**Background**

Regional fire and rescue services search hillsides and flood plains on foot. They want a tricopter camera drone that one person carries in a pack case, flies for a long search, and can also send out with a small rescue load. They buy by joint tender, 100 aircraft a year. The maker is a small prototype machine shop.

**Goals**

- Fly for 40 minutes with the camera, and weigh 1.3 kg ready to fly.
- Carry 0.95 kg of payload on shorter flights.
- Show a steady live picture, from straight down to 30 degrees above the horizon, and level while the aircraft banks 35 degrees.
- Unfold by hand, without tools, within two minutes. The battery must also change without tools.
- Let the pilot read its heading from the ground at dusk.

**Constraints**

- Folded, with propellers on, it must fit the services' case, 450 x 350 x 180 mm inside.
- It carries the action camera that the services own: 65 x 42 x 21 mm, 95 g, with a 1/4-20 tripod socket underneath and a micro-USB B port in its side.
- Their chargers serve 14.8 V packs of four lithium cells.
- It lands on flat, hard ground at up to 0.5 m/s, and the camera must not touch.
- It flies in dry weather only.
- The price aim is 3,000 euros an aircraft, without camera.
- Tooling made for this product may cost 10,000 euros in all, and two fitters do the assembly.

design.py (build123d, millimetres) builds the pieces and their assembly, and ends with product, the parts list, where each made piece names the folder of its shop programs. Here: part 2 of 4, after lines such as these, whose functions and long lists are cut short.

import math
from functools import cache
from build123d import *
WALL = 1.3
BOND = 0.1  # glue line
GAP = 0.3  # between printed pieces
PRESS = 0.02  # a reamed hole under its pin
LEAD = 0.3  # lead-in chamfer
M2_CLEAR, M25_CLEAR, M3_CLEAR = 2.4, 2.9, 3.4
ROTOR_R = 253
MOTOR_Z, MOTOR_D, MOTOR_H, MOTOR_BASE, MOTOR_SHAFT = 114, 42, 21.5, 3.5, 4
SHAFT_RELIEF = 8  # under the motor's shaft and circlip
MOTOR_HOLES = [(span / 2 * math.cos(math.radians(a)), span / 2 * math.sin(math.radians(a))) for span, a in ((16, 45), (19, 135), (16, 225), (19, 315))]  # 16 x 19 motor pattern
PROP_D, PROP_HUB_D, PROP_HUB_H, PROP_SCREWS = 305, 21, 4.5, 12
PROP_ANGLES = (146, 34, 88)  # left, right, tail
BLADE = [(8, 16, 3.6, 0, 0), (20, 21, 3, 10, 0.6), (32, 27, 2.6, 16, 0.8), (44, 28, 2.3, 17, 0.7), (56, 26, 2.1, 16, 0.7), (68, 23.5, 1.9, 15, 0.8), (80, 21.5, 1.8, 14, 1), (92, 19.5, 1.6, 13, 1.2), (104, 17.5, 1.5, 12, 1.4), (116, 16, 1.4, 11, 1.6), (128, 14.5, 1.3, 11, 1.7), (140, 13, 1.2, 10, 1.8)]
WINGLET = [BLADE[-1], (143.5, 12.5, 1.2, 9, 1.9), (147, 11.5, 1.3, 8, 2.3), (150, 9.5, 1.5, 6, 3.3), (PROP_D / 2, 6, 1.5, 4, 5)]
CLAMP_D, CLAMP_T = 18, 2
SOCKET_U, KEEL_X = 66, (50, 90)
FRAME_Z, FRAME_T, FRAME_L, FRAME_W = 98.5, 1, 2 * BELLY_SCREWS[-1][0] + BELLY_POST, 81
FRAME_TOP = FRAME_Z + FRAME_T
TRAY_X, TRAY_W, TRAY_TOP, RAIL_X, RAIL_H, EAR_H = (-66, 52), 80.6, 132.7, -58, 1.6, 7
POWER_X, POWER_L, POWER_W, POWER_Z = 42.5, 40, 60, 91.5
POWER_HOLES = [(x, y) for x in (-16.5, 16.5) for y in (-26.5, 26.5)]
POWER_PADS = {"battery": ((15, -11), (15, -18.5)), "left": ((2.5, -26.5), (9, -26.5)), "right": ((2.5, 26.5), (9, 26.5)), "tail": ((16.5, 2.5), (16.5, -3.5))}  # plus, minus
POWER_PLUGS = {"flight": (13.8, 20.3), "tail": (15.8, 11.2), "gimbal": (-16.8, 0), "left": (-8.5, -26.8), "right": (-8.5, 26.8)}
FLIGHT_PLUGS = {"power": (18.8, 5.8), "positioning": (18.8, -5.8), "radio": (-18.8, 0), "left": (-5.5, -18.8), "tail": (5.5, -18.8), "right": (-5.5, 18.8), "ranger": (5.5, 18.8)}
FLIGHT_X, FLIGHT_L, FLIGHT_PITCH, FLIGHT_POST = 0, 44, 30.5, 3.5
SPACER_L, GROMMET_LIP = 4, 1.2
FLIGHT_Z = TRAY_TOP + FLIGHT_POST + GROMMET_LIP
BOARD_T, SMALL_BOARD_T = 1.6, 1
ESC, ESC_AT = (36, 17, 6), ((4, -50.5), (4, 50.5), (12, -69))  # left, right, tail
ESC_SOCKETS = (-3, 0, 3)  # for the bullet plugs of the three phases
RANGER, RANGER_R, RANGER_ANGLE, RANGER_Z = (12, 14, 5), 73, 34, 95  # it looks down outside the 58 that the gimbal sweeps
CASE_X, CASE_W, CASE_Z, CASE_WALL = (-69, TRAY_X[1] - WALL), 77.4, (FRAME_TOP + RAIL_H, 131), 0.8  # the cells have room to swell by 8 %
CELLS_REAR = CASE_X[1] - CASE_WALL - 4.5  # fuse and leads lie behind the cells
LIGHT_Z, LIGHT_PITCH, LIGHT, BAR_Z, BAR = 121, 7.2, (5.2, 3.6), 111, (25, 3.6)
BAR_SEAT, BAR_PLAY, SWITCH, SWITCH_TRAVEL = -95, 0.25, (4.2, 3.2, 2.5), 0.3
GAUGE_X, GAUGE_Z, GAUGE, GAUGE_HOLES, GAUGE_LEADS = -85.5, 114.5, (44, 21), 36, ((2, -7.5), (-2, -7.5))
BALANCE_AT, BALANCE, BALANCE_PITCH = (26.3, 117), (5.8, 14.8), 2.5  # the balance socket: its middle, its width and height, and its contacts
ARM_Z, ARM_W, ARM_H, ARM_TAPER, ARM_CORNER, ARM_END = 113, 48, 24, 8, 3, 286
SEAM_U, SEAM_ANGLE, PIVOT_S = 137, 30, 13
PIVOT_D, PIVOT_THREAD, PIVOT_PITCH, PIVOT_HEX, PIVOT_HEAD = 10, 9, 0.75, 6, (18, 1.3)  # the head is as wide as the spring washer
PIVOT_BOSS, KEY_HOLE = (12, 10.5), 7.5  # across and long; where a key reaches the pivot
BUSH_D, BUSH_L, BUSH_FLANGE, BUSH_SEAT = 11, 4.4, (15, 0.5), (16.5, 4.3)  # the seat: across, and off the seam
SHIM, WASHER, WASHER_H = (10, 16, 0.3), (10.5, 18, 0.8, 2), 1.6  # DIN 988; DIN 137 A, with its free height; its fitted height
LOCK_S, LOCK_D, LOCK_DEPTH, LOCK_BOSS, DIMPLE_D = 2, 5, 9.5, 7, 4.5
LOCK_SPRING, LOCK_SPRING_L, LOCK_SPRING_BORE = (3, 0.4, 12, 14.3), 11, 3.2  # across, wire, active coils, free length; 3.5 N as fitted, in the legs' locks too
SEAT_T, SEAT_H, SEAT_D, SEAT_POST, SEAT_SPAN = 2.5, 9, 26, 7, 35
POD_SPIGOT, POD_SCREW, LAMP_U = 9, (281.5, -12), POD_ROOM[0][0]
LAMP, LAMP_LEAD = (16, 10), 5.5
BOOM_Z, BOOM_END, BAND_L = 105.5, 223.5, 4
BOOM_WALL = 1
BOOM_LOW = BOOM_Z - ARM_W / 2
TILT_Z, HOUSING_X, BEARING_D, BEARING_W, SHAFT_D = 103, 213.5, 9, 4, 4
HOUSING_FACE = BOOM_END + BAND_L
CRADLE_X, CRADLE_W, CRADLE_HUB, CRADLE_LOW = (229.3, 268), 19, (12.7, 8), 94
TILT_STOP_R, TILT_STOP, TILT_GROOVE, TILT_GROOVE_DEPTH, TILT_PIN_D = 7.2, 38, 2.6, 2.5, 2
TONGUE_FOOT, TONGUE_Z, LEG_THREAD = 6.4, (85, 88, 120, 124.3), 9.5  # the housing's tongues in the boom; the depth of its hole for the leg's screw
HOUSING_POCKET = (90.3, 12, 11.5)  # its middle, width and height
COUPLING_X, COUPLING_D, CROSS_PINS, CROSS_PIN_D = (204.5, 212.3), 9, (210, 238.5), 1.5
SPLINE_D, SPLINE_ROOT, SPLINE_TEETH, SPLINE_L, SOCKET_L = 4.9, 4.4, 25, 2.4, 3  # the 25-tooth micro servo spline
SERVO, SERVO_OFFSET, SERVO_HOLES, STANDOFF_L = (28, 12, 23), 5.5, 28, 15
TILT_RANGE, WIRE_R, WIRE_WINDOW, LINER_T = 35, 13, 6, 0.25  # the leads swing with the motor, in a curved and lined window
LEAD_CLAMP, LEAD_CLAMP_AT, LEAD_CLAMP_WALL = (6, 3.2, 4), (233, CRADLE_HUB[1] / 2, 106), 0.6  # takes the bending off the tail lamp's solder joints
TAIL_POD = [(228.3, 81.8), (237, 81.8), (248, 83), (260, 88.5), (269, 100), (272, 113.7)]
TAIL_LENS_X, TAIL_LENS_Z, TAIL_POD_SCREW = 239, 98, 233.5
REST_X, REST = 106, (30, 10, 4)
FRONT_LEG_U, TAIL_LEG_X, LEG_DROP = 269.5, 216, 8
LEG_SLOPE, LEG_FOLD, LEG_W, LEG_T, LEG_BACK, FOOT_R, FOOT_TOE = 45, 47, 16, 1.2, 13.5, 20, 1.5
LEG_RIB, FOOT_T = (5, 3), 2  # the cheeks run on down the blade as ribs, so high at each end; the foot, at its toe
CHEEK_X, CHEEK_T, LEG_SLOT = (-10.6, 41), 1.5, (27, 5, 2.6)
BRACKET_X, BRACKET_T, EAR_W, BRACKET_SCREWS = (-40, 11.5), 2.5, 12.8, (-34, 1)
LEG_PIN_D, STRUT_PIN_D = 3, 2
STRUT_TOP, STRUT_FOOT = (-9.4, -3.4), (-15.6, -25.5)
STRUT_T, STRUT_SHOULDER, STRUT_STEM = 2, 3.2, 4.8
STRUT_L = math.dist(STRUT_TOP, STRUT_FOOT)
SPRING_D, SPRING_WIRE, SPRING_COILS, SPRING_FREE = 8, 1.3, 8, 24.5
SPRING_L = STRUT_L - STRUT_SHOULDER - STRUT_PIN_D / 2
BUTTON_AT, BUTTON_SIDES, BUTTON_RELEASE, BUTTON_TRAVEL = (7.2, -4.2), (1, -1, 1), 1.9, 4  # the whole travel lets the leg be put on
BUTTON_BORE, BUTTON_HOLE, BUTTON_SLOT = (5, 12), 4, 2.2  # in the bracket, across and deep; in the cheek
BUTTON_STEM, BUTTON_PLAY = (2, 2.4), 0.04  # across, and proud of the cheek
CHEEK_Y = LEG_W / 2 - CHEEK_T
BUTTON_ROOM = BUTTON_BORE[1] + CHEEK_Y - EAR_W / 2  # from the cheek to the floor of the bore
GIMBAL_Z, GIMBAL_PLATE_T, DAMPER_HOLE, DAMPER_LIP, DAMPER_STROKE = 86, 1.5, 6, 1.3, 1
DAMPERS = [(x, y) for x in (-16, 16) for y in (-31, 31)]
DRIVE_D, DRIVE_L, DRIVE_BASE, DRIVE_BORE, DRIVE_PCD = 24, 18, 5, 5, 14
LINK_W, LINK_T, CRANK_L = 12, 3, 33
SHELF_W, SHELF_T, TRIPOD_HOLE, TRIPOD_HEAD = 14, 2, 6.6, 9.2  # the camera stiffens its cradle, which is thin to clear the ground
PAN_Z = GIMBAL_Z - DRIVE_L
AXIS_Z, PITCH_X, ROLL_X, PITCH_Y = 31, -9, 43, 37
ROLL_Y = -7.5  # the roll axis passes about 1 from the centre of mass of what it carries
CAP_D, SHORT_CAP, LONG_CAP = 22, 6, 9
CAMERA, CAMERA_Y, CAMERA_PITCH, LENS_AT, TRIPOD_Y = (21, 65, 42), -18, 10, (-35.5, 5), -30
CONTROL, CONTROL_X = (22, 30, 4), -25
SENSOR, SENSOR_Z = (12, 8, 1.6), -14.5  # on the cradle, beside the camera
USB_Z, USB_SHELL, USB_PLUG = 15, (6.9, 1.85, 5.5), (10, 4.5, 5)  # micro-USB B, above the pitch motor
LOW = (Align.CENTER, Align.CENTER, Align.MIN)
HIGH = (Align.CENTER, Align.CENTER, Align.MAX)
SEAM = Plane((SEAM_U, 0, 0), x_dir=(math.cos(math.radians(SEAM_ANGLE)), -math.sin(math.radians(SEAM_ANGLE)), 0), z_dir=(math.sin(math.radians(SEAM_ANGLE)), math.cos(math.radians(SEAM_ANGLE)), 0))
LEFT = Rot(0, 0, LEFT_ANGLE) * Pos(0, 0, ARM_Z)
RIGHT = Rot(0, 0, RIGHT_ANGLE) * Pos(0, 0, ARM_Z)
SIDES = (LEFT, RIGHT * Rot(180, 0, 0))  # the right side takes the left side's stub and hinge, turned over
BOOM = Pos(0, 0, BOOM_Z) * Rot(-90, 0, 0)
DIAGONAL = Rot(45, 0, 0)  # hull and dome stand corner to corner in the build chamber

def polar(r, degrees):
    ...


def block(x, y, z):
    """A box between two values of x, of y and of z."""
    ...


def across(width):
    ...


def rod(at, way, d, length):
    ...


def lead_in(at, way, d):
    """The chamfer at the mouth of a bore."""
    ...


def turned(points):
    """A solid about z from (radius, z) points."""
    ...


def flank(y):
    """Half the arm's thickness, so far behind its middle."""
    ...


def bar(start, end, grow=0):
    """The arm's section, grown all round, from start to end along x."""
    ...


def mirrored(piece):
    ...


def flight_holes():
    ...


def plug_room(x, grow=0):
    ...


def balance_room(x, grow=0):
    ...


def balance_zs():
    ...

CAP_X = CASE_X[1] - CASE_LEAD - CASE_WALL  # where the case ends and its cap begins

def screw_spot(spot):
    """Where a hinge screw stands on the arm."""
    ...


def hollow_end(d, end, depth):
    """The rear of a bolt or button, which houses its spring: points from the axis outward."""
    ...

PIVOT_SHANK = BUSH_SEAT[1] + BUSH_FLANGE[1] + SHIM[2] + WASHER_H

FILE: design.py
# ---------------------------------------------------------------- tail

def low_tongue(grow=0):
    """The housing's foot, seen from the tail: it goes through the boom's floor and stands on the leg's bracket."""
    half = [(TONGUE_FOOT / 2, BOOM_LOW), *((flank(BOOM_Z - z) - BOOM_WALL - BOND - 0.01, z) for z in TONGUE_Z[:2])]
    return [(y + grow, z) for y, z in half] + [(-y - grow, z) for y, z in half[::-1]]


def make_boom():
    inner_screw = TAIL_LEG_X + BRACKET_SCREWS[0]
    with BuildPart() as boom:
        add(BOOM * bar(SOCKET_U, BOOM_END))
        chamfer(boom.faces().sort_by(Axis.X)[0].edges(), LEAD)
        add(BOOM * bar(SOCKET_U, BOOM_END, -BOOM_WALL), mode=Mode.SUBTRACT)
        add(rod((inner_screw, 0, BOOM_LOW + 0.5), (0, 0, 1), 8, 5))
        add(rod((inner_screw, 0, BOOM_LOW), (0, 0, 1), 4, 7), mode=Mode.SUBTRACT)
        with BuildSketch(Plane.YZ.offset(HOUSING_X - GAP)):  # a notch over the leg's bracket
            Polygon(*low_tongue(BOND), align=None)
        extrude(amount=BOOM_END - HOUSING_X + GAP, mode=Mode.SUBTRACT)
    return boom.part


def servo_holes():
    return [TILT_Z + SERVO_OFFSET + z for z in across(SERVO_HOLES)]


def tilt_slot(r, angle, width):
    """A slot that curves over the tilt axis, seen from the tail: y across, z up."""
    with BuildSketch() as slot:
        SlotArc(Edge.make_circle(r, Plane((0, TILT_Z, 0)), 90 - angle, 90 + angle), width)
    return slot.sketch.face()


def make_tilt_housing():
    """Its two tongues are bonded into the boom."""
    rear = Plane.YZ.offset(HOUSING_FACE)
    with BuildPart() as housing:
        with BuildSketch(Plane.YZ.offset(HOUSING_X)):
            half = [(3, TONGUE_Z[2]), (8.5, TONGUE_Z[3]), (8.5, BOOM_Z + ARM_W / 2)]
            Polygon(*half, *((-y, z) for y, z in half[::-1]), align=None)
        extrude(amount=BOOM_END - HOUSING_X)
        add(BOOM * bar(HOUSING_X, BOOM_END, -BOOM_WALL - BOND), mode=Mode.INTERSECT)
        with BuildSketch(Plane.YZ.offset(HOUSING_X)) as rib:
            Polygon(*low_tongue(), align=None)
            with Locations((0, (TONGUE_Z[0] + TILT_Z) / 2)):
                Rectangle(5, TILT_Z - TONGUE_Z[0])
            with Locations((0, TILT_Z)):
                Circle(6.2)
            fillet(rib.vertices().filter_by(lambda v: TONGUE_Z[0] < v.Y < TILT_Z - 1 and abs(v.X) < 3), 2.5)
        extrude(amount=BOOM_END - HOUSING_X)
        add(BOOM * bar(BOOM_END, HOUSING_FACE, 1))
        split(bisect_by=Plane.XY.offset(BOOM_LOW))  # flat over the leg's bracket
        add(rod((HOUSING_X, 0, TILT_Z), (1, 0, 0), BEARING_D - PRESS / 2, 20), mode=Mode.SUBTRACT)
        add([lead_in((x, 0, TILT_Z), (way, 0, 0), BEARING_D) for x, way in ((HOUSING_X, 1), (HOUSING_FACE, -1))], mode=Mode.SUBTRACT)
        extrude(rear * tilt_slot(WIRE_R, TILT_RANGE, WIRE_WINDOW), amount=BAND_L, dir=(-1, 0, 0), mode=Mode.SUBTRACT)
        extrude(rear * tilt_slot(TILT_STOP_R, TILT_STOP - 2, TILT_GROOVE), amount=TILT_GROOVE_DEPTH, dir=(-1, 0, 0), mode=Mode.SUBTRACT)
        with BuildSketch(rear), Locations((0, HOUSING_POCKET[0])):
            RectangleRounded(*HOUSING_POCKET[1:], 2.5)
        extrude(amount=-TILT_GROOVE_DEPTH, mode=Mode.SUBTRACT)
        add([rod((HOUSING_X, 0, z), (1, 0, 0), 2, 6) for z in servo_holes()], mode=Mode.SUBTRACT)  # M2
        add(rod((TAIL_LEG_X + BRACKET_SCREWS[1], 0, BOOM_LOW), (0, 0, 1), 3, LEG_THREAD), mode=Mode.SUBTRACT)  # M3
    return housing.part


def make_tilt_cradle():
    with BuildPart() as cradle:
        with BuildSketch(Plane.XY.offset(MOTOR_Z)) as plan:
            half = [(CRADLE_X[0], CRADLE_HUB[1] / 2), (CRADLE_X[0] + 6, CRADLE_HUB[1] / 2), (CRADLE_X[0] + CRADLE_HUB[0], CRADLE_W / 2), (CRADLE_X[1], CRADLE_W / 2)]
            Polygon(*((x, -y) for x, y in half), *half[::-1], align=None)
            fillet(plan.vertices().filter_by(lambda v: v.X > CRADLE_X[0] + 1), 4.5)
        extrude(amount=-SEAT_T)
        add(block((CRADLE_X[0], CRADLE_X[0] + CRADLE_HUB[0]), across(CRADLE_HUB[1]), (CRADLE_LOW, MOTOR_Z)))
        with Locations((ROTOR_R, 0, MOTOR_Z)):
            Hole(SHAFT_RELIEF / 2)
            with Locations(*MOTOR_HOLES):
                Hole(M3_CLEAR / 2)
        add([rod((CRADLE_X[0], 0, TILT_Z), (1, 0, 0), SHAFT_D, CRADLE_HUB[0]), lead_in((CRADLE_X[0], 0, TILT_Z), (1, 0, 0), SHAFT_D)], mode=Mode.SUBTRACT)
        add(rod((CRADLE_X[0], 0, TILT_Z + TILT_STOP_R), (1, 0, 0), TILT_PIN_D - PRESS, 5), mode=Mode.SUBTRACT)
        add(rod((CROSS_PINS[1], -10, TILT_Z), (0, 1, 0), CROSS_PIN_D, 20), mode=Mode.SUBTRACT)
        add(rod((TAIL_POD_SCREW, 0, CRADLE_LOW), (0, 0, 1), 2, 4.6), mode=Mode.SUBTRACT)  # M2
    return cradle.part


SHAFT_X = (COUPLING_X[0] + 3.3, HOUSING_FACE + 1, CRADLE_X[0], CRADLE_X[0] + CRADLE_HUB[0] - 0.5)  # front end, collar, rear end
SHAFT_SEAT, COLLAR_D, COUPLING_NOSE, SPLINE_PLAY = SHAFT_D - 0.01, 5.5, 0.5, 0.02


def make_tilt_shaft():
    r, (a, b, c, d) = SHAFT_SEAT / 2, SHAFT_X
    with BuildPart() as shaft:
        add(turned([(0, a), (r - LEAD, a), (r, a + LEAD), (r, b), (COLLAR_D / 2, b), (COLLAR_D / 2, c), (r, c), (r, d - LEAD), (r - LEAD, d), (0, d)]))
        add([rod((0, -5, z), (0, 1, 0), CROSS_PIN_D, 10) for z in CROSS_PINS], mode=Mode.SUBTRACT)
    return shaft.part


def spline(grow=0):
    return [polar((SPLINE_ROOT - 0.1 if k % 2 else SPLINE_D) / 2 + grow, 180 * k / SPLINE_TEETH) for k in range(2 * SPLINE_TEETH)]


def make_servo_coupling():
    (a, b), r, socket = COUPLING_X, COUPLING_D / 2, SPLINE_ROOT / 2
    with BuildPart() as coupling:
        add(turned([(socket, a), (r, a), (r, b - COUPLING_NOSE), (COLLAR_D / 2, b - COUPLING_NOSE), (COLLAR_D / 2, b), (SHAFT_D / 2, b), (SHAFT_D / 2, a + SOCKET_L), (socket, a + SOCKET_L)]))
        with BuildSketch(Plane.XY.offset(a)):
            Polygon(*spline(SPLINE_PLAY), align=None)
        extrude(amount=SPLINE_L + 0.1, mode=Mode.SUBTRACT)
        add(rod((0, -5, CROSS_PINS[0]), (0, 1, 0), CROSS_PIN_D, 10), mode=Mode.SUBTRACT)
    return coupling.part


@cache
def tail_skin(inset=0):
    (x0, z0), (x1, _), *curve, (x2, z2) = TAIL_POD
    with BuildPart() as skin:
        with BuildSketch(Plane.XZ):
            with BuildLine():
                Spline((x1, z0 + inset), *((x - inset * 0.6, z + inset * 0.8) for x, z in curve), (x2 - inset, z2 + inset))
                Polyline((x2 - inset, z2 + inset), (x0 - inset, z2 + inset), (x0 - inset, z0 + inset), (x1, z0 + inset))
            make_face()
        extrude(amount=ARM_H, both=True)
        with BuildSketch(Plane.YZ.offset(x0 - 5)):  # its flanks carry on the boom's
            Polygon(*((side * (flank(BOOM_Z - z) - inset), z) for side, z in ((-1, 70), (1, 70), (1, 120), (-1, 120))), align=None)
        extrude(amount=60, mode=Mode.INTERSECT)
        fillet([e for e in skin.edges() if abs(e.center().Y) > 4 and e.center().X > x0 + 1 and e.center().Z < z2 - 1], 4.5 - inset)
    return skin.part


def make_tail_pod():
    with BuildPart() as pod:
        add(tail_skin())
        add(tail_skin(WALL) - block((CRADLE_X[0] + CRADLE_HUB[0] + 1, 280), across(30), (70, TAIL_LENS_Z + WALL)), mode=Mode.SUBTRACT)
        add(block((TAIL_LENS_X + 0.5, 280), across(30), (70, TAIL_LENS_Z)), mode=Mode.SUBTRACT)
        add(rod((TAIL_POD_SCREW, 0, TAIL_POD[0][1] + 0.5), (0, 0, 1), 6.6, CRADLE_LOW - TAIL_POD[0][1] - 0.5))
        add([rod((TAIL_POD_SCREW, 0, CRADLE_LOW - 2), (0, 0, -1), 4.4, 12), rod((TAIL_POD_SCREW, 0, CRADLE_LOW), (0, 0, -1), M2_CLEAR, 3)], mode=Mode.SUBTRACT)
    return pod.part


def make_tail_lens():
    with BuildPart() as lens:
        add(tail_skin() & block((TAIL_LENS_X + 0.5 + BOND, 280), across(30), (70, TAIL_LENS_Z - BOND)))
        add(tail_skin(WALL), mode=Mode.SUBTRACT)
    return lens.part


def make_leg_rest():
    with BuildPart() as rest:
        Box(*REST, align=HIGH)
        fillet(rest.edges().filter_by(Axis.Z), 3)
        chamfer(rest.edges().group_by(Axis.Z)[0], 1)
    return rest.part


# ---------------------------------------------------------------- legs

def on_leg(x, z):
    """A point beside the pivot, in the leg's own frame: x down the blade, z off its inner face."""
    c, s = polar(1, LEG_SLOPE)
    return -x * c - z * s, -x * s + z * c


def blade_length(height):
    """From the pivot to the start of the curl, for a foot that stands so far under the pivot."""
    c, s = polar(1, LEG_SLOPE)
    return (height - FOOT_R + (FOOT_R - LEG_BACK) * c) / s


FRONT_LEG_H, TAIL_LEG_H = ARM_Z - ARM_H / 2 - LEG_DROP, BOOM_LOW - LEG_DROP


def leg_side(height):
    """A leg from the side. Its heel stops it open, and its shoulder stops it folded."""
    length, stop, inner = blade_length(height), LEG_DROP - BRACKET_T, [rib - LEG_BACK for rib in LEG_RIB]
    shoulder = polar(math.hypot(6, stop), math.degrees(math.atan2(stop, -6)) + LEG_FOLD)
    crest, centre = on_leg(-2.2, stop - 0.4), Vector(length, FOOT_R - LEG_BACK)
    sole, top = (centre + polar(r, LEG_SLOPE - 90) for r in (FOOT_R, FOOT_R - FOOT_T))
    toe = polar(FOOT_TOE, LEG_SLOPE)
    with BuildSketch() as side:
        with BuildLine():
            Polyline((length, inner[1]), (CHEEK_X[1], inner[0]), on_leg(*shoulder), crest, (CHEEK_X[0], CHEEK_X[0] + stop * math.sqrt(2)), (CHEEK_X[0], -LEG_BACK), (length, -LEG_BACK))
            RadiusArc((length, -LEG_BACK), sole, -FOOT_R)
            Polyline(sole, sole + toe, top + toe, top)
            RadiusArc(top, (length, inner[1]), FOOT_R - FOOT_T)
        make_face()
        for corner, radius in ((crest, 5), ((CHEEK_X[1], inner[0]), 8), ((CHEEK_X[0], -LEG_BACK), 7)):
            fillet(side.vertices().sort_by_distance((*corner, 0))[0], radius)
    return side.sketch.face()


def lock_holes():
    """Where the button stands in the cheek, with the leg open, half folded and folded."""
    return [on_leg(*tuple(Vector(*BUTTON_AT).rotate(Axis.Z, LEG_FOLD * share))[:2]) for share in (0, 0.5, 1)]


def lock_slot():
    with BuildSketch() as slot:
        SlotArc(Edge.make_three_point_arc(*lock_holes()), BUTTON_SLOT)
    return slot.sketch.face()


def leg_channel(height):
    """The hollow between cheeks and ribs, which ends where the foot curls."""
    start, end = CHEEK_X[0] - 11, blade_length(height) - 1
    with BuildSketch() as plan:
        with Locations(((start + end) / 2, 0)):
            RectangleRounded(end - start, LEG_W - 2 * CHEEK_T, 4.5)
    return plan.sketch.face()


def leg(height):
    x, z = on_leg(*STRUT_FOOT)
    with BuildPart() as part:
        extrude(Plane.XZ * leg_side(height), amount=LEG_W / 2, both=True)
        extrude(Plane.XY.offset(LEG_T - LEG_BACK) * leg_channel(height), amount=30, dir=(0, 0, 1), mode=Mode.SUBTRACT)
        with BuildSketch(Plane.XY.offset(-LEG_BACK)):
            with Locations((LEG_SLOT[0], 0)):
                SlotOverall(*LEG_SLOT[1:])
        extrude(amount=LEG_T, mode=Mode.SUBTRACT)
        add([rod((0, -LEG_W, 0), (0, 1, 0), LEG_PIN_D, 2 * LEG_W), rod((x, -LEG_W, z), (0, 1, 0), STRUT_PIN_D, 2 * LEG_W)], mode=Mode.SUBTRACT)
        with BuildSketch(Plane.XZ.offset(CHEEK_Y)):  # a hole for the button's collar at each end of a slot for its stem
            add(lock_slot())
            with Locations(*lock_holes()[::2]):
                Circle(BUTTON_HOLE / 2)
        extrude(amount=CHEEK_T, mode=Mode.SUBTRACT)
    return part.part


@cache
def make_left_leg():
    return leg(FRONT_LEG_H)


def make_right_leg():
    return mirrored(make_left_leg())


def make_tail_leg():
    return leg(TAIL_LEG_H)


def bracket_plan():
    with BuildSketch() as plan:
        Polygon((BRACKET_X[1], -LEG_W / 2), (BRACKET_X[1], LEG_W / 2), (BRACKET_X[0] + 12, LEG_W / 2), (BRACKET_X[0], 3), (BRACKET_X[0], -3), (BRACKET_X[0] + 12, -LEG_W / 2), align=None)
        fillet(plan.vertices().group_by(Axis.X)[0], 3)
    return plan.sketch.face()


STRUT_SLOT, BRACKET_BORE, BRACKET_POCKET = 2.6, 6.2, (-16, 26, 11, 1.5)  # the pocket's middle, length, width and depth
EAR_X, EAR_Z, SLOT_TOP = (-12, -6.5, 3, 11), (-6, -3.5, -8.2), 1.6  # its ends, and the notch between them; its inner foot, the notch's floor and its outer foot
EAR_ROUNDS = (2, 4)  # its inner end, and its outer end round the button's bore, where the leg's web passes


@cache
def make_leg_bracket():
    under, (x, z) = LEG_DROP - BRACKET_T, STRUT_TOP
    with BuildPart() as bracket:
        extrude(Plane.XY.offset(under) * bracket_plan(), amount=BRACKET_T, dir=(0, 0, 1))
        with BuildSketch(Plane.XZ) as ear:
            Polygon((EAR_X[3], under), (EAR_X[0], under), (EAR_X[0], EAR_Z[0]), (EAR_X[1], EAR_Z[0]), (EAR_X[1], EAR_Z[1]), (EAR_X[2], EAR_Z[1]), (EAR_X[2], EAR_Z[2]), (EAR_X[3], EAR_Z[2]), align=None)
            for end, radius in zip((0, -1), EAR_ROUNDS):
                fillet(ear.vertices().filter_by(lambda v: v.Y < 0).sort_by(Axis.X)[end], radius)
        extrude(amount=EAR_W / 2, both=True)
        with BuildSketch(Plane.XY.offset(LEG_DROP)):
            with Locations((BRACKET_POCKET[0], 0)):
                RectangleRounded(*BRACKET_POCKET[1:3], 4.5)
        extrude(amount=-BRACKET_POCKET[3], mode=Mode.SUBTRACT)
        add(block((-20, BRACKET_SCREWS[1]), across(STRUT_SLOT), (-10, SLOT_TOP)), mode=Mode.SUBTRACT)
        add(rod((BRACKET_SCREWS[1], 0, under), (0, 0, -1), BRACKET_BORE, 15), mode=Mode.SUBTRACT)
        add([rod((u, 0, LEG_DROP), (0, 0, -1), M3_CLEAR, 3) for u in BRACKET_SCREWS], mode=Mode.SUBTRACT)
        add([rod((0, -10, 0), (0, 1, 0), LEG_PIN_D, 20), rod((x, -10, z), (0, 1, 0), STRUT_PIN_D - PRESS, 20)], mode=Mode.SUBTRACT)
        add(rod((BUTTON_AT[0], EAR_W / 2, BUTTON_AT[1]), (0, -1, 0), *BUTTON_BORE), mode=Mode.SUBTRACT)
    return bracket.part


def make_right_bracket():
    return mirrored(make_leg_bracket())


BUTTON_END, BUTTON_HOLLOW, BUTTON_TIP, BUTTON_EDGE = BUTTON_TRAVEL - BUTTON_ROOM, LOCK_SPRING_L - BUTTON_TRAVEL, CHEEK_T + BUTTON_STEM[1], 0.2
BUTTON_BODY, BUTTON_COLLAR = BUTTON_BORE[0] - BUTTON_PLAY, BUTTON_HOLE - BUTTON_PLAY


def make_leg_button():
    """Its shoulder bears on the cheek, and its collar fills the hole. The collar is clear while the stem still stands proud."""
    body, collar, stem, edge = BUTTON_BODY / 2, BUTTON_COLLAR / 2, BUTTON_STEM[0] / 2, BUTTON_EDGE
    with BuildPart() as button:
        add(turned([*hollow_end(BUTTON_BODY, BUTTON_END, BUTTON_HOLLOW), (body, 0), (collar, 0), (collar, CHEEK_T - edge), (collar - edge, CHEEK_T), (stem, CHEEK_T), (stem, BUTTON_TIP - edge), (stem - edge, BUTTON_TIP), (0, BUTTON_TIP)]))
    return button.part


PIN_SEAT, PIN_HEAD, CLIP_AT, CLIP_GROOVE = LEG_PIN_D - 0.04, (5, 1), LEG_W + 0.1, (2.3, 0.7)  # the groove of DIN 6799
PIN_L = CLIP_AT + CLIP_GROOVE[1] + 1


def make_leg_pin():
    r, groove, neck, end = PIN_SEAT / 2, CLIP_AT, CLIP_GROOVE[0] / 2, PIN_L
    with BuildPart() as pin:
        add(turned([(0, -PIN_HEAD[1]), (PIN_HEAD[0] / 2, -PIN_HEAD[1]), (PIN_HEAD[0] / 2, 0), (r, 0), (r, groove), (neck, groove), (neck, groove + CLIP_GROOVE[1]), (r, groove + CLIP_GROOVE[1]), (r, end - LEAD), (r - LEAD, end), (0, end)]))
    return pin.part


def make_leg_strut():
    """Guides the spring: an eye at the bracket, a fork over the leg's cross pin."""
    play = STRUT_PIN_D + 0.25
    with BuildPart() as strut:
        with BuildSketch():
            Circle(2.6)
            with Locations((STRUT_SHOULDER - 0.9, 0)):
                Rectangle(1.8, SPRING_D - 0.6)
            Rectangle(STRUT_L + 1.5, STRUT_STEM, align=(Align.MIN, Align.CENTER))
            Circle(play / 2, mode=Mode.SUBTRACT)
            with Locations((STRUT_L, 0)):
                SlotCenterToCenter(7.4, play, mode=Mode.SUBTRACT)
        extrude(amount=STRUT_T)
    return strut.part


def make_leg_spring():
    with BuildPart() as spring:
        Cylinder(SPRING_D / 2, SPRING_L, align=LOW)
        Hole(SPRING_D / 2 - SPRING_WIRE)
    return spring.part


# ---------------------------------------------------------------- gimbal

def drive_holes():
    return [polar(DRIVE_PCD / 2, a) for a in (60, 180, 300)]


def make_gimbal_plate():
    with BuildPart() as plate:
        with BuildSketch():
            Circle(DRIVE_D / 2 + 1)
            for x, y in DAMPERS[:2]:
                SlotCenterPoint((0, 0), (x, y), 10.5)
            with Locations((CONTROL_X / 2 - 4, 0)):
                RectangleRounded(-CONTROL_X + 8, 14, 3)
            with Locations(*DAMPERS):
                Circle(DAMPER_HOLE / 2, mode=Mode.SUBTRACT)
            with Locations(*drive_holes()):
                Circle(M2_CLEAR / 2, mode=Mode.SUBTRACT)
            Circle(DRIVE_BORE / 2, mode=Mode.SUBTRACT)
        extrude(amount=GIMBAL_PLATE_T)
    return plate.part


def link_leg(length, width, disc=True, crank=0):
    """One leg of a gimbal link, flat: its hub at the origin, running along x, and by crank sideways, to the bend."""
    middle = [(0, 0), (CRANK_L, crank), (length, crank)] if crank else [(0, 0), (length, 0)]
    with BuildSketch() as flat:
        Polygon(*((x, y - width / 2) for x, y in middle), *((x, y + width / 2) for x, y in middle[::-1]), align=None)
        Circle(DRIVE_D / 2 - 1 if disc else width / 2)
        Circle((DRIVE_BORE if disc else TRIPOD_HOLE) / 2, mode=Mode.SUBTRACT)  # a wire way, or the 1/4-20 tripod screw
        if disc:
            with Locations(*drive_holes()):
                Circle(M2_CLEAR / 2, mode=Mode.SUBTRACT)
    return flat.sketch.face()


# From each hub to the outside of the corner, then width and thickness; the bend's inside radius is one thickness
PAN_LINK = (ROLL_X + LINK_T, PAN_Z - AXIS_Z, LINK_W, LINK_T)
ROLL_LINK = (PITCH_Y + LINK_T - ROLL_Y, ROLL_X - DRIVE_L - PITCH_X, LINK_W, LINK_T)
CAMERA_LINK = (CAMERA[2] / 2 + SHELF_T, PITCH_Y - DRIVE_L - TRIPOD_Y, SHELF_W, SHELF_T)


def link(sizes, second_disc=True, crank=0):
    """An angle with a hub on each leg. The first leg lies on z = 0, and the second stands up."""
    first, second, width, thick = sizes
    bend = 2 * thick
    with BuildPart() as part:
        extrude(link_leg(first - bend, width, crank=crank), amount=thick, dir=(0, 0, 1))
        with BuildSketch(Plane.YZ.offset(first - bend)), Locations((crank, 0)):
            Rectangle(width, thick, align=(Align.CENTER, Align.MIN))
        revolve(axis=Axis((first - bend, 0, bend), (0, -1, 0)), revolution_arc=90)
        extrude(Plane((first, crank, second), x_dir=(0, 0, -1), z_dir=(-1, 0, 0)) * link_leg(second - bend, width, second_disc), amount=thick, dir=(-1, 0, 0))
    return part.part


def make_pan_arm():
    return link(PAN_LINK, crank=-ROLL_Y)


def make_roll_arm():
    return link(ROLL_LINK)


def make_camera_cradle():
    with BuildPart() as cradle:
        add(link(CAMERA_LINK, False))
        add(Solid.make_cone(TRIPOD_HEAD / 2, 0, TRIPOD_HEAD / 2, Plane((CAMERA_LINK[0], 0, CAMERA_LINK[1]), z_dir=(-1, 0, 0))), mode=Mode.SUBTRACT)  # the screw's head lies flush
    return cradle.part


def cap(length):
    """Covers the wires where they leave a hollow shaft. The motor's screws hold it."""
    with BuildPart() as part:
        Cylinder(CAP_D / 2, length, align=LOW)
        chamfer(part.edges().sort_by(Axis.Z)[-1], 1.1)
        Cylinder(CAP_D / 2 - 1.2, length - 1.1, align=LOW, mode=Mode.SUBTRACT)
        with Locations(*drive_holes()):
            Cylinder(3.2, length - 0.5, align=LOW)
        with Locations(*((x, y, length) for x, y in drive_holes())):
            CounterBoreHole(M2_CLEAR / 2, 2.2, length - 2)
        add(block((0, CAP_D), across(4), (0, 4.2)), mode=Mode.SUBTRACT)
    return part.part


def make_roll_cap():
    return cap(SHORT_CAP)


def make_pitch_cap():
    return cap(LONG_CAP)


# ---------------------------------------------------------------- propeller clamp and boards

def make_propeller_clamp():
    with BuildPart() as clamp:
        with BuildSketch():
            Circle(CLAMP_D / 2 + 0.5)
            Circle((MOTOR_SHAFT + 0.3) / 2, mode=Mode.SUBTRACT)
            with GridLocations(PROP_SCREWS, 0, 2, 1):
                Circle(M3_CLEAR / 2, mode=Mode.SUBTRACT)
        extrude(amount=CLAMP_T)
    return clamp.part


def board(size, thickness, holes=(), d=2.2):
    with BuildPart() as part:
        with BuildSketch():
            RectangleRounded(*size, 2)
            if holes:
                with Locations(*holes):
                    Circle(d / 2, mode=Mode.SUBTRACT)
        extrude(amount=thickness)
    return part.part


def make_power_board():
    with BuildPart() as part:
        add(board((POWER_L, POWER_W), BOARD_T, POWER_HOLES))
        for name, pads in POWER_PADS.items():
            with Locations(*pads):
                Hole((3 if name == "battery" else 2.15) / 2)  # for the wires
    return part.part

def make_flight_board():  # 30.5 mm mounting pattern
    return board((FLIGHT_L, FLIGHT_L), BOARD_T, [(x - FLIGHT_X, y) for x, y in flight_holes()], 4)


def make_gauge_board():
    return board(GAUGE, SMALL_BOARD_T, [(x, 0) for x in across(GAUGE_HOLES)], M2_CLEAR)


def make_lamp_board():
    return board(LAMP, SMALL_BOARD_T)


# ---------------------------------------------------------------- bought units

def make_motor_stator():
    r = MOTOR_D / 2
    with BuildPart() as stator:
        add(turned([(3, 0), (r - 1.5, 0), (r - 0.3, 1), (r - 0.3, MOTOR_BASE), (r - 4, MOTOR_BASE), (r - 4, 4.5), (5, 4.5), (5, 17), (MOTOR_SHAFT / 2 + 0.03, 17), (MOTOR_SHAFT / 2 + 0.03, 2), (3, 2)]))
        with Locations((0, 0, 11)):
            Cylinder(9.5, 7)
            with PolarLocations(13.3, 12):
                Box(8.4, 4.4, 10)
        add([rod((x, y, 0), (0, 0, 1), 3, 4.2) for x, y in MOTOR_HOLES], mode=Mode.SUBTRACT)  # M3
    return stator.part


def make_motor_bell():
    r, low = MOTOR_D / 2, MOTOR_BASE + 0.4
    with BuildPart() as bell:
        add(turned([(0, 2), (MOTOR_SHAFT / 2, 2), (MOTOR_SHAFT / 2, 17), (4, 17), (4, 17.4), (r - 2.8, 17.4), (r - 2.8, low + 1), (r - 1, low + 1), (r - 1, low), (r, low), (r, 18.5), (r - 2, 20.3), (10, 21), (10, MOTOR_H), (MOTOR_SHAFT / 2, MOTOR_H), (MOTOR_SHAFT / 2, 30), (1.6, 30.5), (0, 30.5)]))
        for z in (5.5, 7.3, 13.4, 15.2, 17):
            add(turned([(r - 0.5, z), (r + 1, z), (r + 1, z + 0.7), (r - 0.5, z + 0.7)]), mode=Mode.SUBTRACT)
        with BuildSketch(Plane.XY.offset(17)):
            with PolarLocations(0, 5):
                SlotArc(Edge.make_circle(14.2, Plane.XY, -16, 16), 5.5)
        extrude(amount=6, mode=Mode.SUBTRACT)
        add([rod((x, 0, MOTOR_H), (0, 0, -1), 3, 4.1) for x in across(PROP_SCREWS)], mode=Mode.SUBTRACT)  # M3
    return bell.part


def blade(rows):
    with BuildPart() as part:
        for r, chord, thick, pitch, rise in rows:
            with BuildSketch(Plane.YZ.offset(r).shift_origin((r, min(0, (17 - chord) / 5), PROP_HUB_H / 2 + rise)).rotated((pitch, 0, 0))):
                with BuildLine():
                    Bezier((chord / 2, 0), (chord / 2, thick * 0.8), (0, thick * 0.8), (-chord / 2, 0.2))
                    Line((-chord / 2, 0.2), (-chord / 2, -0.2))
                    Bezier((-chord / 2, -0.2), (0, -thick * 0.4), (chord / 2, -thick * 0.6), (chord / 2, 0))
                make_face()
        loft()
    return part.part


@cache
def make_ccw_propeller():
    with BuildPart() as propeller:
        Cylinder(PROP_HUB_D / 2, PROP_HUB_H, align=LOW)
        with PolarLocations(0, 2):
            add([blade(BLADE), blade(WINGLET)])
        Hole(MOTOR_SHAFT / 2 + 0.02)
        with GridLocations(PROP_SCREWS, 0, 2, 1):
            Hole(3.1 / 2)
    return propeller.part


def make_cw_propeller():
    return mirrored(make_ccw_propeller())


def make_drive_stator():
    with BuildPart() as stator:
        add(turned([(DRIVE_BORE / 2 + 1.05, 0), (DRIVE_D / 2, 0), (DRIVE_D / 2, DRIVE_BASE), (9, DRIVE_BASE), (9, DRIVE_L - 5), (DRIVE_BORE / 2 + 1.05, DRIVE_L - 5)]))
        add([rod((x, y, 0), (0, 0, 1), 2, 4.6) for x, y in drive_holes()], mode=Mode.SUBTRACT)  # M2
    return stator.part


def make_drive_rotor():
    r, bore = DRIVE_D / 2, DRIVE_BORE / 2
    with BuildPart() as rotor:
        add(turned([(bore, 2), (bore + 1, 2), (bore + 1, DRIVE_L - 5), (9.4, DRIVE_L - 5 + 0.3), (9.4, DRIVE_BASE + 0.4), (r, DRIVE_BASE + 0.4), (r, DRIVE_L - 0.6), (r - 0.6, DRIVE_L), (bore, DRIVE_L)]))
        add([rod((x, y, DRIVE_L), (0, 0, -1), 2, 4.6) for x, y in drive_holes()], mode=Mode.SUBTRACT)  # M2
    return rotor.part


USB = Plane((0, CAMERA_Y + CAMERA[1] / 2, USB_Z), x_dir=(1, 0, 0), z_dir=(0, 1, 0)).location


def usb_shell():
    """The shell of a micro-USB B plug, with its two sprung latches."""
    wide, thick, long = USB_SHELL
    with BuildPart() as shell:
        Box(*USB_SHELL, align=HIGH)
        with Locations((0, thick / 2, -long / 2)), GridLocations(wide - 2, 0, 2, 1):
            Box(0.5, 0.6, 1.2)
    return shell.part


def make_camera():
    depth, width, height = CAMERA
    with BuildPart() as camera:
        with Locations((0, CAMERA_Y, 0)):
            Box(*CAMERA)
        fillet(camera.edges().filter_by(Axis.X), 4)
        fillet(camera.faces().filter_by(Axis.X).edges(), 1)
        with Locations(Plane((-depth / 2, *LENS_AT), z_dir=(-1, 0, 0))):
            add(turned([(0, 0), (11.5, 0), (11.5, 7), (10.5, 9), (8.5, 9), (7.5, 7.5), (4, 8.4), (0, 8.7)]))
        add(block((-depth / 2, -depth / 2 + 0.3), (2, 6), (-1, 1)), mode=Mode.SUBTRACT)  # status light
        add(block((depth / 2 - 0.3, depth / 2), (CAMERA_Y - 25, CAMERA_Y + 25), (-15, 15)), mode=Mode.SUBTRACT)  # screen
        add(rod((0, 0, height / 2), (0, 0, 1), 10, 0.6))  # shutter button
        add(rod((0, TRIPOD_Y, -height / 2), (0, 0, 1), 6.35, 6), mode=Mode.SUBTRACT)  # 1/4-20 tripod socket
        add(USB * usb_shell(), mode=Mode.SUBTRACT)
    return camera.part


def make_camera_plug():
    with BuildPart() as plug:
        add([module(USB_PLUG), usb_shell()])
    return plug.part


TRIPOD_L = 7.5


def make_tripod_screw():
    r, head = 6.35 / 2, TRIPOD_HEAD / 2
    with BuildPart() as screw:
        add(turned([(0, -TRIPOD_L), (r - 0.4, -TRIPOD_L), (r, 0.5 - TRIPOD_L), (r, r - head), (head, 0), (0, 0)]))
        with BuildSketch():
            RegularPolygon(3 / 2, 6, major_radius=False)
        extrude(amount=-2.5, mode=Mode.SUBTRACT)
    return screw.part


def make_servo_case():
    length, width, height = SERVO
    face, tabs = COUPLING_X[0] - 1, HOUSING_X - STANDOFF_L
    with BuildPart() as case:
        with Locations((face - length / 2, 0, TILT_Z + SERVO_OFFSET)):
            Box(*SERVO)
        with Locations((tabs - 0.75, 0, TILT_Z + SERVO_OFFSET)):
            Box(1.5, width, SERVO_HOLES + 4.6)
        add([rod((tabs, 0, z), (-1, 0, 0), 2.2, 2) for z in servo_holes()], mode=Mode.SUBTRACT)
        add(rod((face, 0, TILT_Z), (-1, 0, 0), SPLINE_D + 0.1, 4), mode=Mode.SUBTRACT)
    return case.part


def make_servo_output():
    with BuildPart() as output:
        with BuildSketch(Plane.XY.offset(COUPLING_X[0] - 5)):
            Polygon(*spline(), align=None)
        extrude(amount=5 + SPLINE_L)
    return output.part


def make_standoff():
    with BuildPart() as standoff:
        with BuildSketch():
            RegularPolygon(3.5 / 2, 6, major_radius=False)
        extrude(amount=STANDOFF_L)
        Cylinder(1, 4, align=HIGH)
        add(rod((0, 0, STANDOFF_L), (0, 0, -1), 2, 6), mode=Mode.SUBTRACT)
    return standoff.part


def ring(bore, outside, length):
    with BuildPart() as part:
        Cylinder(outside / 2, length, align=LOW)
        Hole(bore / 2)
    return part.part


def make_bearing_outer():
    return turned([(3.5, 0), (5.15, 0), (5.15, 1), (BEARING_D / 2, 1), (BEARING_D / 2, BEARING_W), (2.85, BEARING_W - 0.3), (2.85, 0.3), (3.5, 0.3)])


def make_fold_bush():
    r, outside, (flange, thick) = PIVOT_D / 2 + 0.01, (BUSH_D + 2 * PRESS) / 2, BUSH_FLANGE
    return turned([(r, 0), (flange / 2, 0), (flange / 2, thick), (outside, thick), (outside, BUSH_L), (r, BUSH_L)])


def make_spring_washer():
    """As it is when free. Its crest lies on the shim, and the pivot's head presses its rim down by 0.4, with about 200 N."""
    bore, outside, thick, free = WASHER
    r = (outside ** 2 / 4 + (free - thick) ** 2) / (2 * (free - thick))
    with BuildPart() as washer:
        with BuildSketch(Plane.XZ), Locations((0, r + thick)):
            Circle(r + thick)
            Circle(r, mode=Mode.SUBTRACT)
        extrude(amount=outside, both=True)
        add(Pos(0, 0, -1) * ring(bore, outside, 2 * free), mode=Mode.INTERSECT)
    return washer.part


def make_switch_body():
    with BuildPart() as body:
        Box(*SWITCH[:2], SWITCH[2] - SWITCH_TRAVEL, align=LOW)
        add(rod((0, 0, SWITCH[2]), (0, 0, -1), 2.1, 1.2 + SWITCH_TRAVEL), mode=Mode.SUBTRACT)
    return body.part


def make_switch_plunger():
    with BuildPart() as plunger:
        add(rod((0, 0, SWITCH[2]), (0, 0, -1), 2, 1.2))
    return plunger.part


def make_damper():
    gap, hole, lip = FRAME_Z - GIMBAL_Z - GIMBAL_PLATE_T, DAMPER_HOLE / 2, DAMPER_LIP
    with BuildPart() as damper:
        with BuildSketch(Plane.XZ):
            with BuildLine():
                Polyline((4.3, 0), (hole, 0), (hole, -GIMBAL_PLATE_T), (4.2, -GIMBAL_PLATE_T), (3.6, -GIMBAL_PLATE_T - lip), (1.8, -GIMBAL_PLATE_T - lip), (1.8, gap + FRAME_T + lip), (3.6, gap + FRAME_T + lip), (4.2, gap + FRAME_T), (hole, gap + FRAME_T), (hole, gap), (4.3, gap))
                ThreePointArc((4.3, gap), (5.8, gap / 2), (4.3, 0))
            make_face()
        revolve(axis=Axis.Z)
    return damper.part


def make_grommet():  # as the spacer lets its screw squeeze it, from 4.5 high
    lip, top = GROMMET_LIP, SPACER_L - GROMMET_LIP
    return turned([(1.5, -lip), (2.9, -lip), (2.9, 0), (2, 0), (2, BOARD_T), (2.9, BOARD_T), (2.9, top), (1.5, top)])


def make_wire_bush():
    r = DRIVE_BORE / 2 - 0.03
    return turned([(r - 0.6, -LINK_T), (r, -LINK_T), (r, 0), (r + 1, 0), (r + 1, 0.6), (r - 0.6, 0.6)])


def make_window_liner():
    with BuildPart() as liner:
        for width, mode in ((WIRE_WINDOW, Mode.ADD), (WIRE_WINDOW - 2 * LINER_T, Mode.SUBTRACT)):
            extrude(Plane.YZ.offset(BOOM_END) * tilt_slot(WIRE_R, TILT_RANGE, width), amount=BAND_L, dir=(1, 0, 0), mode=mode)
    return liner.part


def make_lead_clamp():
    wide, high, long = LEAD_CLAMP
    with BuildPart() as clamp:
        with BuildSketch():
            Rectangle(wide, LEAD_CLAMP_WALL, align=(Align.CENTER, Align.MIN))
            with Locations((0, high / 2)):
                RectangleRounded(high + 0.4, high, 1.2)
                RectangleRounded(high + 0.4 - 2 * LEAD_CLAMP_WALL, high - 2 * LEAD_CLAMP_WALL, 0.6, mode=Mode.SUBTRACT)
        extrude(amount=long / 2, both=True)
    return clamp.part


def module(size, corner=1):
    """A sleeved or shielded unit, lying on z = 0."""
    with BuildPart() as part:
        Box(*size, align=LOW)
        fillet(part.edges().filter_by(Axis.Z), corner)
    return part.part


def make_speed_controller():
    with BuildPart() as unit:
        add(module(ESC))
        add([rod((ESC[0] / 2, y, ESC[2] / 2), (-1, 0, 0), 2, 6) for y in ESC_SOCKETS], mode=Mode.SUBTRACT)
    return unit.part


def make_positioning_module():
    with BuildPart() as unit:
        Box(28, 34, 2.6, align=LOW)
        Box(25, 25, 6.6, align=LOW)
        fillet(unit.edges().filter_by(Axis.Z), 2)
    return unit.part


def make_battery_plug():
    with BuildPart() as plug:
        add(plug_room((CELLS_REAR + 0.5, CASE_X[1] + 7), -1.5))
    return plug.part


def make_balance_socket():
    end = CASE_X[1] + 7
    with BuildPart() as socket:
        add(balance_room((CAP_X, end)))
        add([rod((end, BALANCE_AT[0], z), (-1, 0, 0), 1.2, 6) for z in balance_zs()], mode=Mode.SUBTRACT)
    return socket.part


def make_battery_socket():
    with BuildPart() as socket:
        add(plug_room((TRAY_X[1] - 1, TRAY_X[1] + 10)))
        add(plug_room((TRAY_X[1] - 1, CASE_X[1] + 7), -1.45), mode=Mode.SUBTRACT)
    return socket.part


HEADS = {"ISO7380": {2.5: (4.7, 1.4, 1.5), 3: (5.7, 1.65, 2)}, "ISO4762": {2: (3.8, 2, 1.5), 2.5: (4.5, 2.5, 2), 3: (5.5, 3, 2.5)}, "ISO7045": {2: (4, 1.6, 0)}, "TAPPING": {2.2: (4.2, 1.8, 0)}}  # across, high, key


@cache
def screw(name):
    kind, size = name.split()
    d, length = map(float, size.lstrip("M").split("x"))
    head, high, key = HEADS[kind][d]
    crown_points = {"ISO7380": [(head / 2, 0.25), (head * 0.38, high * 0.72), (head * 0.22, high)], "ISO4762": [(head / 2, high * 0.9), (head * 0.45, high)]}.get(kind, [(head / 2, high * 0.45), (head * 0.3, high)])
    tip = (0.2, d * 0.8) if kind == "TAPPING" else (d * 0.38, d * 0.12)
    with BuildPart() as part:
        add(turned([(0, -length), (tip[0], -length), (d / 2, tip[1] - length), (d / 2, 0), (head / 2, 0), *crown_points, (0, high)]))
        with BuildSketch(Plane.XY.offset(high)):
            if key:
                RegularPolygon(key / 2, 6, major_radius=False)
            else:
                Rectangle(2.2, 0.5)
                Rectangle(0.5, 2.2)
        extrude(amount=-high * 0.6, mode=Mode.SUBTRACT)
    return part.part


def dowel(d, length):
    return turned([(0, 0), (0.4 * d, 0), (d / 2, d / 10), (d / 2, length - d / 10), (0.4 * d, length), (0, length)])


def insert(d, length):
    return turned([(d / 2, 0), (d / 2 + 0.5, 0), (d / 2 + 0.5, -length), (d / 2, -length)])


def make_clip():
    with BuildPart() as clip:
        with BuildSketch():
            Circle(3)
            Circle(CLIP_GROOVE[0] / 2, mode=Mode.SUBTRACT)
            Rectangle(4, 1.9, align=(Align.MIN, Align.CENTER), mode=Mode.SUBTRACT)
        extrude(amount=0.6)
    return clip.part


# ---------------------------------------------------------------- places

def facing(at, way, x=None):
    """A place whose z points along way."""
    return Plane(at, x_dir=x, z_dir=way).location


UP, DOWN, FORE, AFT = (0, 0, 1), (0, 0, -1), (-1, 0, 0), (1, 0, 0)
LAID = DIAGONAL.inverse()
ARMS = (LEFT, RIGHT)
HINGES = [side * SEAM.location for side in SIDES]
PIVOTS, LOCKS = ([hinge * Pos(s, 0, 0) for hinge in HINGES] for s in (PIVOT_S, LOCK_S))
MOTORS = [arm * Pos(ROTOR_R, 0, MOTOR_Z - ARM_Z) for arm in ARMS] + [Pos(ROTOR_R, 0, MOTOR_Z)]
ROTORS = [Pos(motor.position) * Rot(0, 0, angle) for motor, angle in zip(MOTORS, PROP_ANGLES)]
LEG_PIVOTS = [arm * Pos(FRONT_LEG_U, 0, FRONT_LEG_H - ARM_Z) for arm in ARMS] + [Pos(TAIL_LEG_X, 0, TAIL_LEG_H)]
LEGS = [pivot * facing((0, 0, 0), (-math.sin(math.radians(LEG_SLOPE)), 0, math.cos(math.radians(LEG_SLOPE))), (-math.cos(math.radians(LEG_SLOPE)), 0, -math.sin(math.radians(LEG_SLOPE)))) for pivot in LEG_PIVOTS]
STRUTS = [pivot * facing((STRUT_TOP[0], 0, STRUT_TOP[1]), (0, 1, 0), (STRUT_FOOT[0] - STRUT_TOP[0], 0, STRUT_FOOT[1] - STRUT_TOP[1])) for pivot in LEG_PIVOTS]
BRACKET_SEATS = [pivot * facing((x, 0, LEG_DROP - BRACKET_T), DOWN) for pivot in LEG_PIVOTS for x in BRACKET_SCREWS[::-1]]
BUTTONS = [pivot * facing((BUTTON_AT[0], side * CHEEK_Y, BUTTON_AT[1]), (0, side, 0)) for pivot, side in zip(LEG_PIVOTS, BUTTON_SIDES)]
TILT = facing((0, 0, TILT_Z), AFT, UP)
BEARINGS = [facing((HOUSING_FACE + 1, 0, TILT_Z), FORE), facing((HOUSING_X - 1, 0, TILT_Z), AFT)]
PITCHED = Pos(PITCH_X, 0, AXIS_Z) * Rot(0, -CAMERA_PITCH, 0)
# Gimbal motors, from the stator's base toward the rotor's face
DRIVES = [facing((0, 0, GIMBAL_Z), DOWN, AFT), facing((ROLL_X, ROLL_Y, AXIS_Z), FORE, UP), facing((PITCH_X, PITCH_Y, AXIS_Z), (0, -1, 0), AFT)]
DRIVEN = [DRIVES[0], facing((ROLL_X, ROLL_Y, AXIS_Z), FORE, (0, 1, 0)), PITCHED * facing((0, PITCH_Y, 0), (0, -1, 0), DOWN)]
LINKS = [DRIVEN[0] * Pos(0, 0, DRIVE_L), DRIVEN[1] * Pos(0, 0, DRIVE_L), DRIVEN[2] * Pos(0, 0, DRIVE_L)]
CAPS = [drive * Rot(180, 0, 0) * Pos(0, 0, LINK_T) for drive in DRIVES[1:]]
BUSHES = [Pos(0, 0, GIMBAL_Z + GIMBAL_PLATE_T), LINKS[0] * Pos(0, 0, LINK_T), CAPS[0], LINKS[1] * Pos(0, 0, LINK_T), CAPS[1], LINKS[2] * Pos(0, 0, SHELF_T)]
LAMPS = [arm * facing((LAMP_U, 0, -1), AFT, (0, 1, 0)) for arm in ARMS] + [facing((253, 0, TAIL_LENS_Z), DOWN, AFT)]
GAUGE_PLACE = facing((GAUGE_X + SMALL_BOARD_T, 0, GAUGE_Z), FORE, (0, -1, 0))
SWITCH_PLACE = facing((GAUGE_X, 0, BAR_Z), FORE, (0, -1, 0))
ESCS = [Pos(*at, FRAME_TOP) * Rot(0, 0, angle) for at, angle in zip(ESC_AT, (180, 180, 0))]
RANGER_PLACE = Rot(0, 0, RANGER_ANGLE) * Pos(RANGER_R, 0, RANGER_Z)
SENSOR_PLACE = PITCHED * facing((0, PITCH_Y - DRIVE_L - SHELF_T, SENSOR_Z), (0, -1, 0), AFT)


# ---------------------------------------------------------------- words for the product

def copies(name, *numbers):
    return [f"{name}-{n}" for n in numbers or (1,)]


def batch(name, count, k=0):
    """The k-th set of so many copies."""
    return copies(name, *range(k * count + 1, (k + 1) * count + 1))


def spot(place, x=0, y=0, z=0):
    return list((place * Pos(x, y, z)).position)


def toward(place, x=0, y=0, z=0):
    return list(((place * Pos(x, y, z)).position - place.position).normalized())


def put(names, way=None, travel=20):
    return {"put": [names] if isinstance(names, str) else names} | ({"from": list(way), "travel": travel} if way else {})


def tapped(d, pitch, start, end, male=False):
    return {"male": male, "d": d, "pitch": pitch, "from": list(start), "to": list(end)}


def cable(d, colour, *stops):
    """Stops are (body, point) or (body, point, direction); a direction that is left out follows the neighbours."""
    points = [Vector(*stop[1]) for stop in stops]
    legs = [(b - a).normalized() for a, b in zip(points, points[1:])]
    ways = [Vector(*stop[2]) if len(stop) > 2 else legs[max(k - 1, 0)] + legs[min(k, len(legs) - 1)] for k, stop in enumerate(stops)]
    return {"d": d, "finish": f"{colour} rubber", "through": [[stop[0], list(point), list(way.normalized())] for stop, point, way in zip(stops, points, ways)]}


def twin(d, apart, *stops):
    """A red and a black lead side by side."""
    for colour, way in (("red", 0.5), ("black", -0.5)):
        yield cable(d, colour, *((body, tuple(Vector(*point) + Vector(*apart) * way), *rest) for body, point, *rest in stops))


def fixed(*points, body="frame"):
    return [(body, p[:3], p[3:]) if len(p) > 3 else (body, p) for p in points]


def on_arm(k, body, *points):
    """Stops given on the left arm, for the left or the right."""
    sign = 1 - 2 * k
    return [(body, spot(ARMS[k], u, sign * v, z), *([toward(ARMS[k], way[0], sign * way[1], way[2])] if way else [])) for u, v, z, *way in points]


def through_hinge(k, side, high):
    """From the stub through the hollow pivot into the arm, so far off the pivot's axis."""
    stub_side, arm_side = (tuple(screw_spot((PIVOT_S + side, n)))[:2] for n in (-PIVOT_BOSS[1], PIVOT_SHANK + PIVOT_HEAD[1]))
    normal = tuple(SEAM.z_dir)
    return on_arm(k, "frame", (100, -12 - side, high), (133, -19 - side, high, 1, 0, 0), (*stub_side, high, *normal)) + on_arm(k, f"{NAMES[k]} arm", (*arm_side, high, *normal), (164, 5.5 - side, high, 1, 0, 0))


def power_spot(at, up=1.5):
    return POWER_X + at[0], at[1], POWER_Z + BOARD_T + up


def flight_spot(name):
    """Where a lead leaves its plug at the flight board's edge, and which way."""
    x, y = FLIGHT_PLUGS[name]
    way = (math.copysign(1, x), 0, 0) if abs(x) > abs(y) else (0, math.copysign(1, y), 0)
    return FLIGHT_X + x + 2 * way[0], y + 2 * way[1], FLIGHT_Z + BOARD_T + 1.5, *way


NAMES = ("left", "right", "tail")
PHASES = ((-1, 1), (1, 1), (1, -1))


def at_esc(k, x, y, way):
    """Where a lead meets one end of a speed controller."""
    return ESC_AT[k][0] + x * ESC[0] / 2, ESC_AT[k][1] + y, FRAME_TOP + ESC[2] / 2, *way


def front_cables(k):
    name, s, arm = NAMES[k], 2 * k - 1, f"{NAMES[k]} arm"
    for pad, colour, out in zip(POWER_PADS[name], ("red", "black"), (0, 1)):
        yield cable(2.4, colour, *fixed((*power_spot(pad, 1.2), -0.7, s, 0.1), (36 + 2.5 * out, s * (36.5 + 2 * out), 95.6), (31.5 + 2.5 * out, s * (46 + 2.5 * out), 99.8), at_esc(k, 1, s * (1.5 + 4 * out), FORE)))
    for n, (side, high) in enumerate(PHASES):
        end = polar(MOTOR_D / 2 - 0.3, 207 + 6 * n)
        yield cable(1.8, "black", *fixed(at_esc(k, -1, -s * ESC_SOCKETS[n], FORE)), *on_arm(k, "frame", (70, -2 - 3 * n, high - 3)), *through_hinge(k, side, high), *on_arm(k, arm, (205, -9 - 2.2 * n, 2), (ROTOR_R + end[0], end[1], 2.6, 1, 0.1, 0)))
    for colour, way in (("red", s), ("black", -s)):
        x, y, z = power_spot(POWER_PLUGS[name])
        yield cable(0.9, colour, *fixed((x + way / 2, y, z, 0, s, 0), (26, s * 41, 95 + way / 2), (-8, s * 44, 95.5 + way / 2), (-27, s * 45, 100 + way / 2)), *on_arm(k, "frame", (70, -11, way / 2 - 6)), *through_hinge(k, -1, way / 2 - 1),
                    *on_arm(k, arm, (205, -6, way / 2 - 3), (235, -14, way / 2 - 4), (258, -16, way / 2 - 4), (278, way * 3.5 - 3.5, -1.5), (LAMP_U, way * LAMP_LEAD, -1, 1, 0, 0)))
    yield cable(1.4, "white", *fixed(flight_spot(name), (-4, s * 38, 138), (0, s * 48, 127), (*ESC_AT[k], FRAME_TOP + ESC[2], *DOWN)))


def tail_cables():
    """The leads to motor and lamp lie slack in the boom, and loose from there to the motor, with which they swing."""
    window, bundle = (BOOM_END + HOUSING_FACE) / 2, TILT_Z + WIRE_R
    for pad, colour, out in zip(POWER_PADS["tail"], ("red", "black"), (1, 0)):
        yield cable(2.4, colour, *fixed((*power_spot(pad, 0), *UP), (57 + 4 * out, -16 + 4 * out, 104.5), (56 + 7 * out, -42 - 2 * out, 102.3), (44 + 4 * out, -58 - 7 * out, 102.3), at_esc(2, 1, 6.5 - 13 * out, FORE)))
    for n, (y, z) in enumerate(((1, -0.5), (-1, -0.5), (0, 1.2))):
        yield cable(1.8, "black", *fixed(at_esc(2, 1, -ESC_SOCKETS[n], AFT), (46 + n, -58 - 2 * n, 107.5), (57 + 2 * n, -34, 122.5), (57 + 2 * n, -10 - n, 123), (78, 1 - 2 * n, 116), (122, -1 - 2 * n, 98 + 2 * n, *AFT), (172, -7.8, 111.5 + 2 * n, *AFT), (201, -7.8, 111.5 + 2 * n, *AFT)),
                    *fixed((window, y, bundle + z, *AFT), (ROTOR_R - MOTOR_D / 2 + 0.4, 2 * y, bundle + 0.3, *AFT), body="tail tilt"))
    x, y, z = power_spot(POWER_PLUGS["tail"], 4)
    for n, colour in enumerate(("black", "red", "orange")):
        yield cable(1, colour, *fixed((x, y - 3 + n, z, *UP), (61, 6 + n, 104), (72, 2 + n, 103), (130, 3, 95 + n), (COUPLING_X[0] - 1 - SERVO[0], 0, 99 + n, *AFT)))
    for colour, way in (("red", -1), ("black", 1)):
        yield cable(0.9, colour, *fixed((x, y + 2.5 + way / 2, z, *UP), (60, 9, 108 + way / 2), (74, 5, 112 + way / 2), (122, 5.5, 100 + way / 2, *AFT), (170, 7.6, 114 + way / 2, *AFT), (201, 7.6, 115 + way / 2, *AFT)),
                    *fixed((window, 1.5 - way * 0.3, bundle + 1 + way * 0.4, *AFT), (230.3 + way * 0.3, 4.2, 115.3 + way * 0.3), (*spot(Pos(*LEAD_CLAMP_AT), way / 2, LEAD_CLAMP[1] / 2), *DOWN), (242, 5.4, TAIL_LENS_Z - 3.2 - way / 2), (ROTOR_R + way * LAMP_LEAD, 0, TAIL_LENS_Z - SMALL_BOARD_T - 0.5), body="tail tilt"))
    yield cable(1.4, "white", *fixed(flight_spot("tail"), (8, -42, 138), (11, -63, 123), (*ESC_AT[2], FRAME_TOP + ESC[2], *DOWN)))
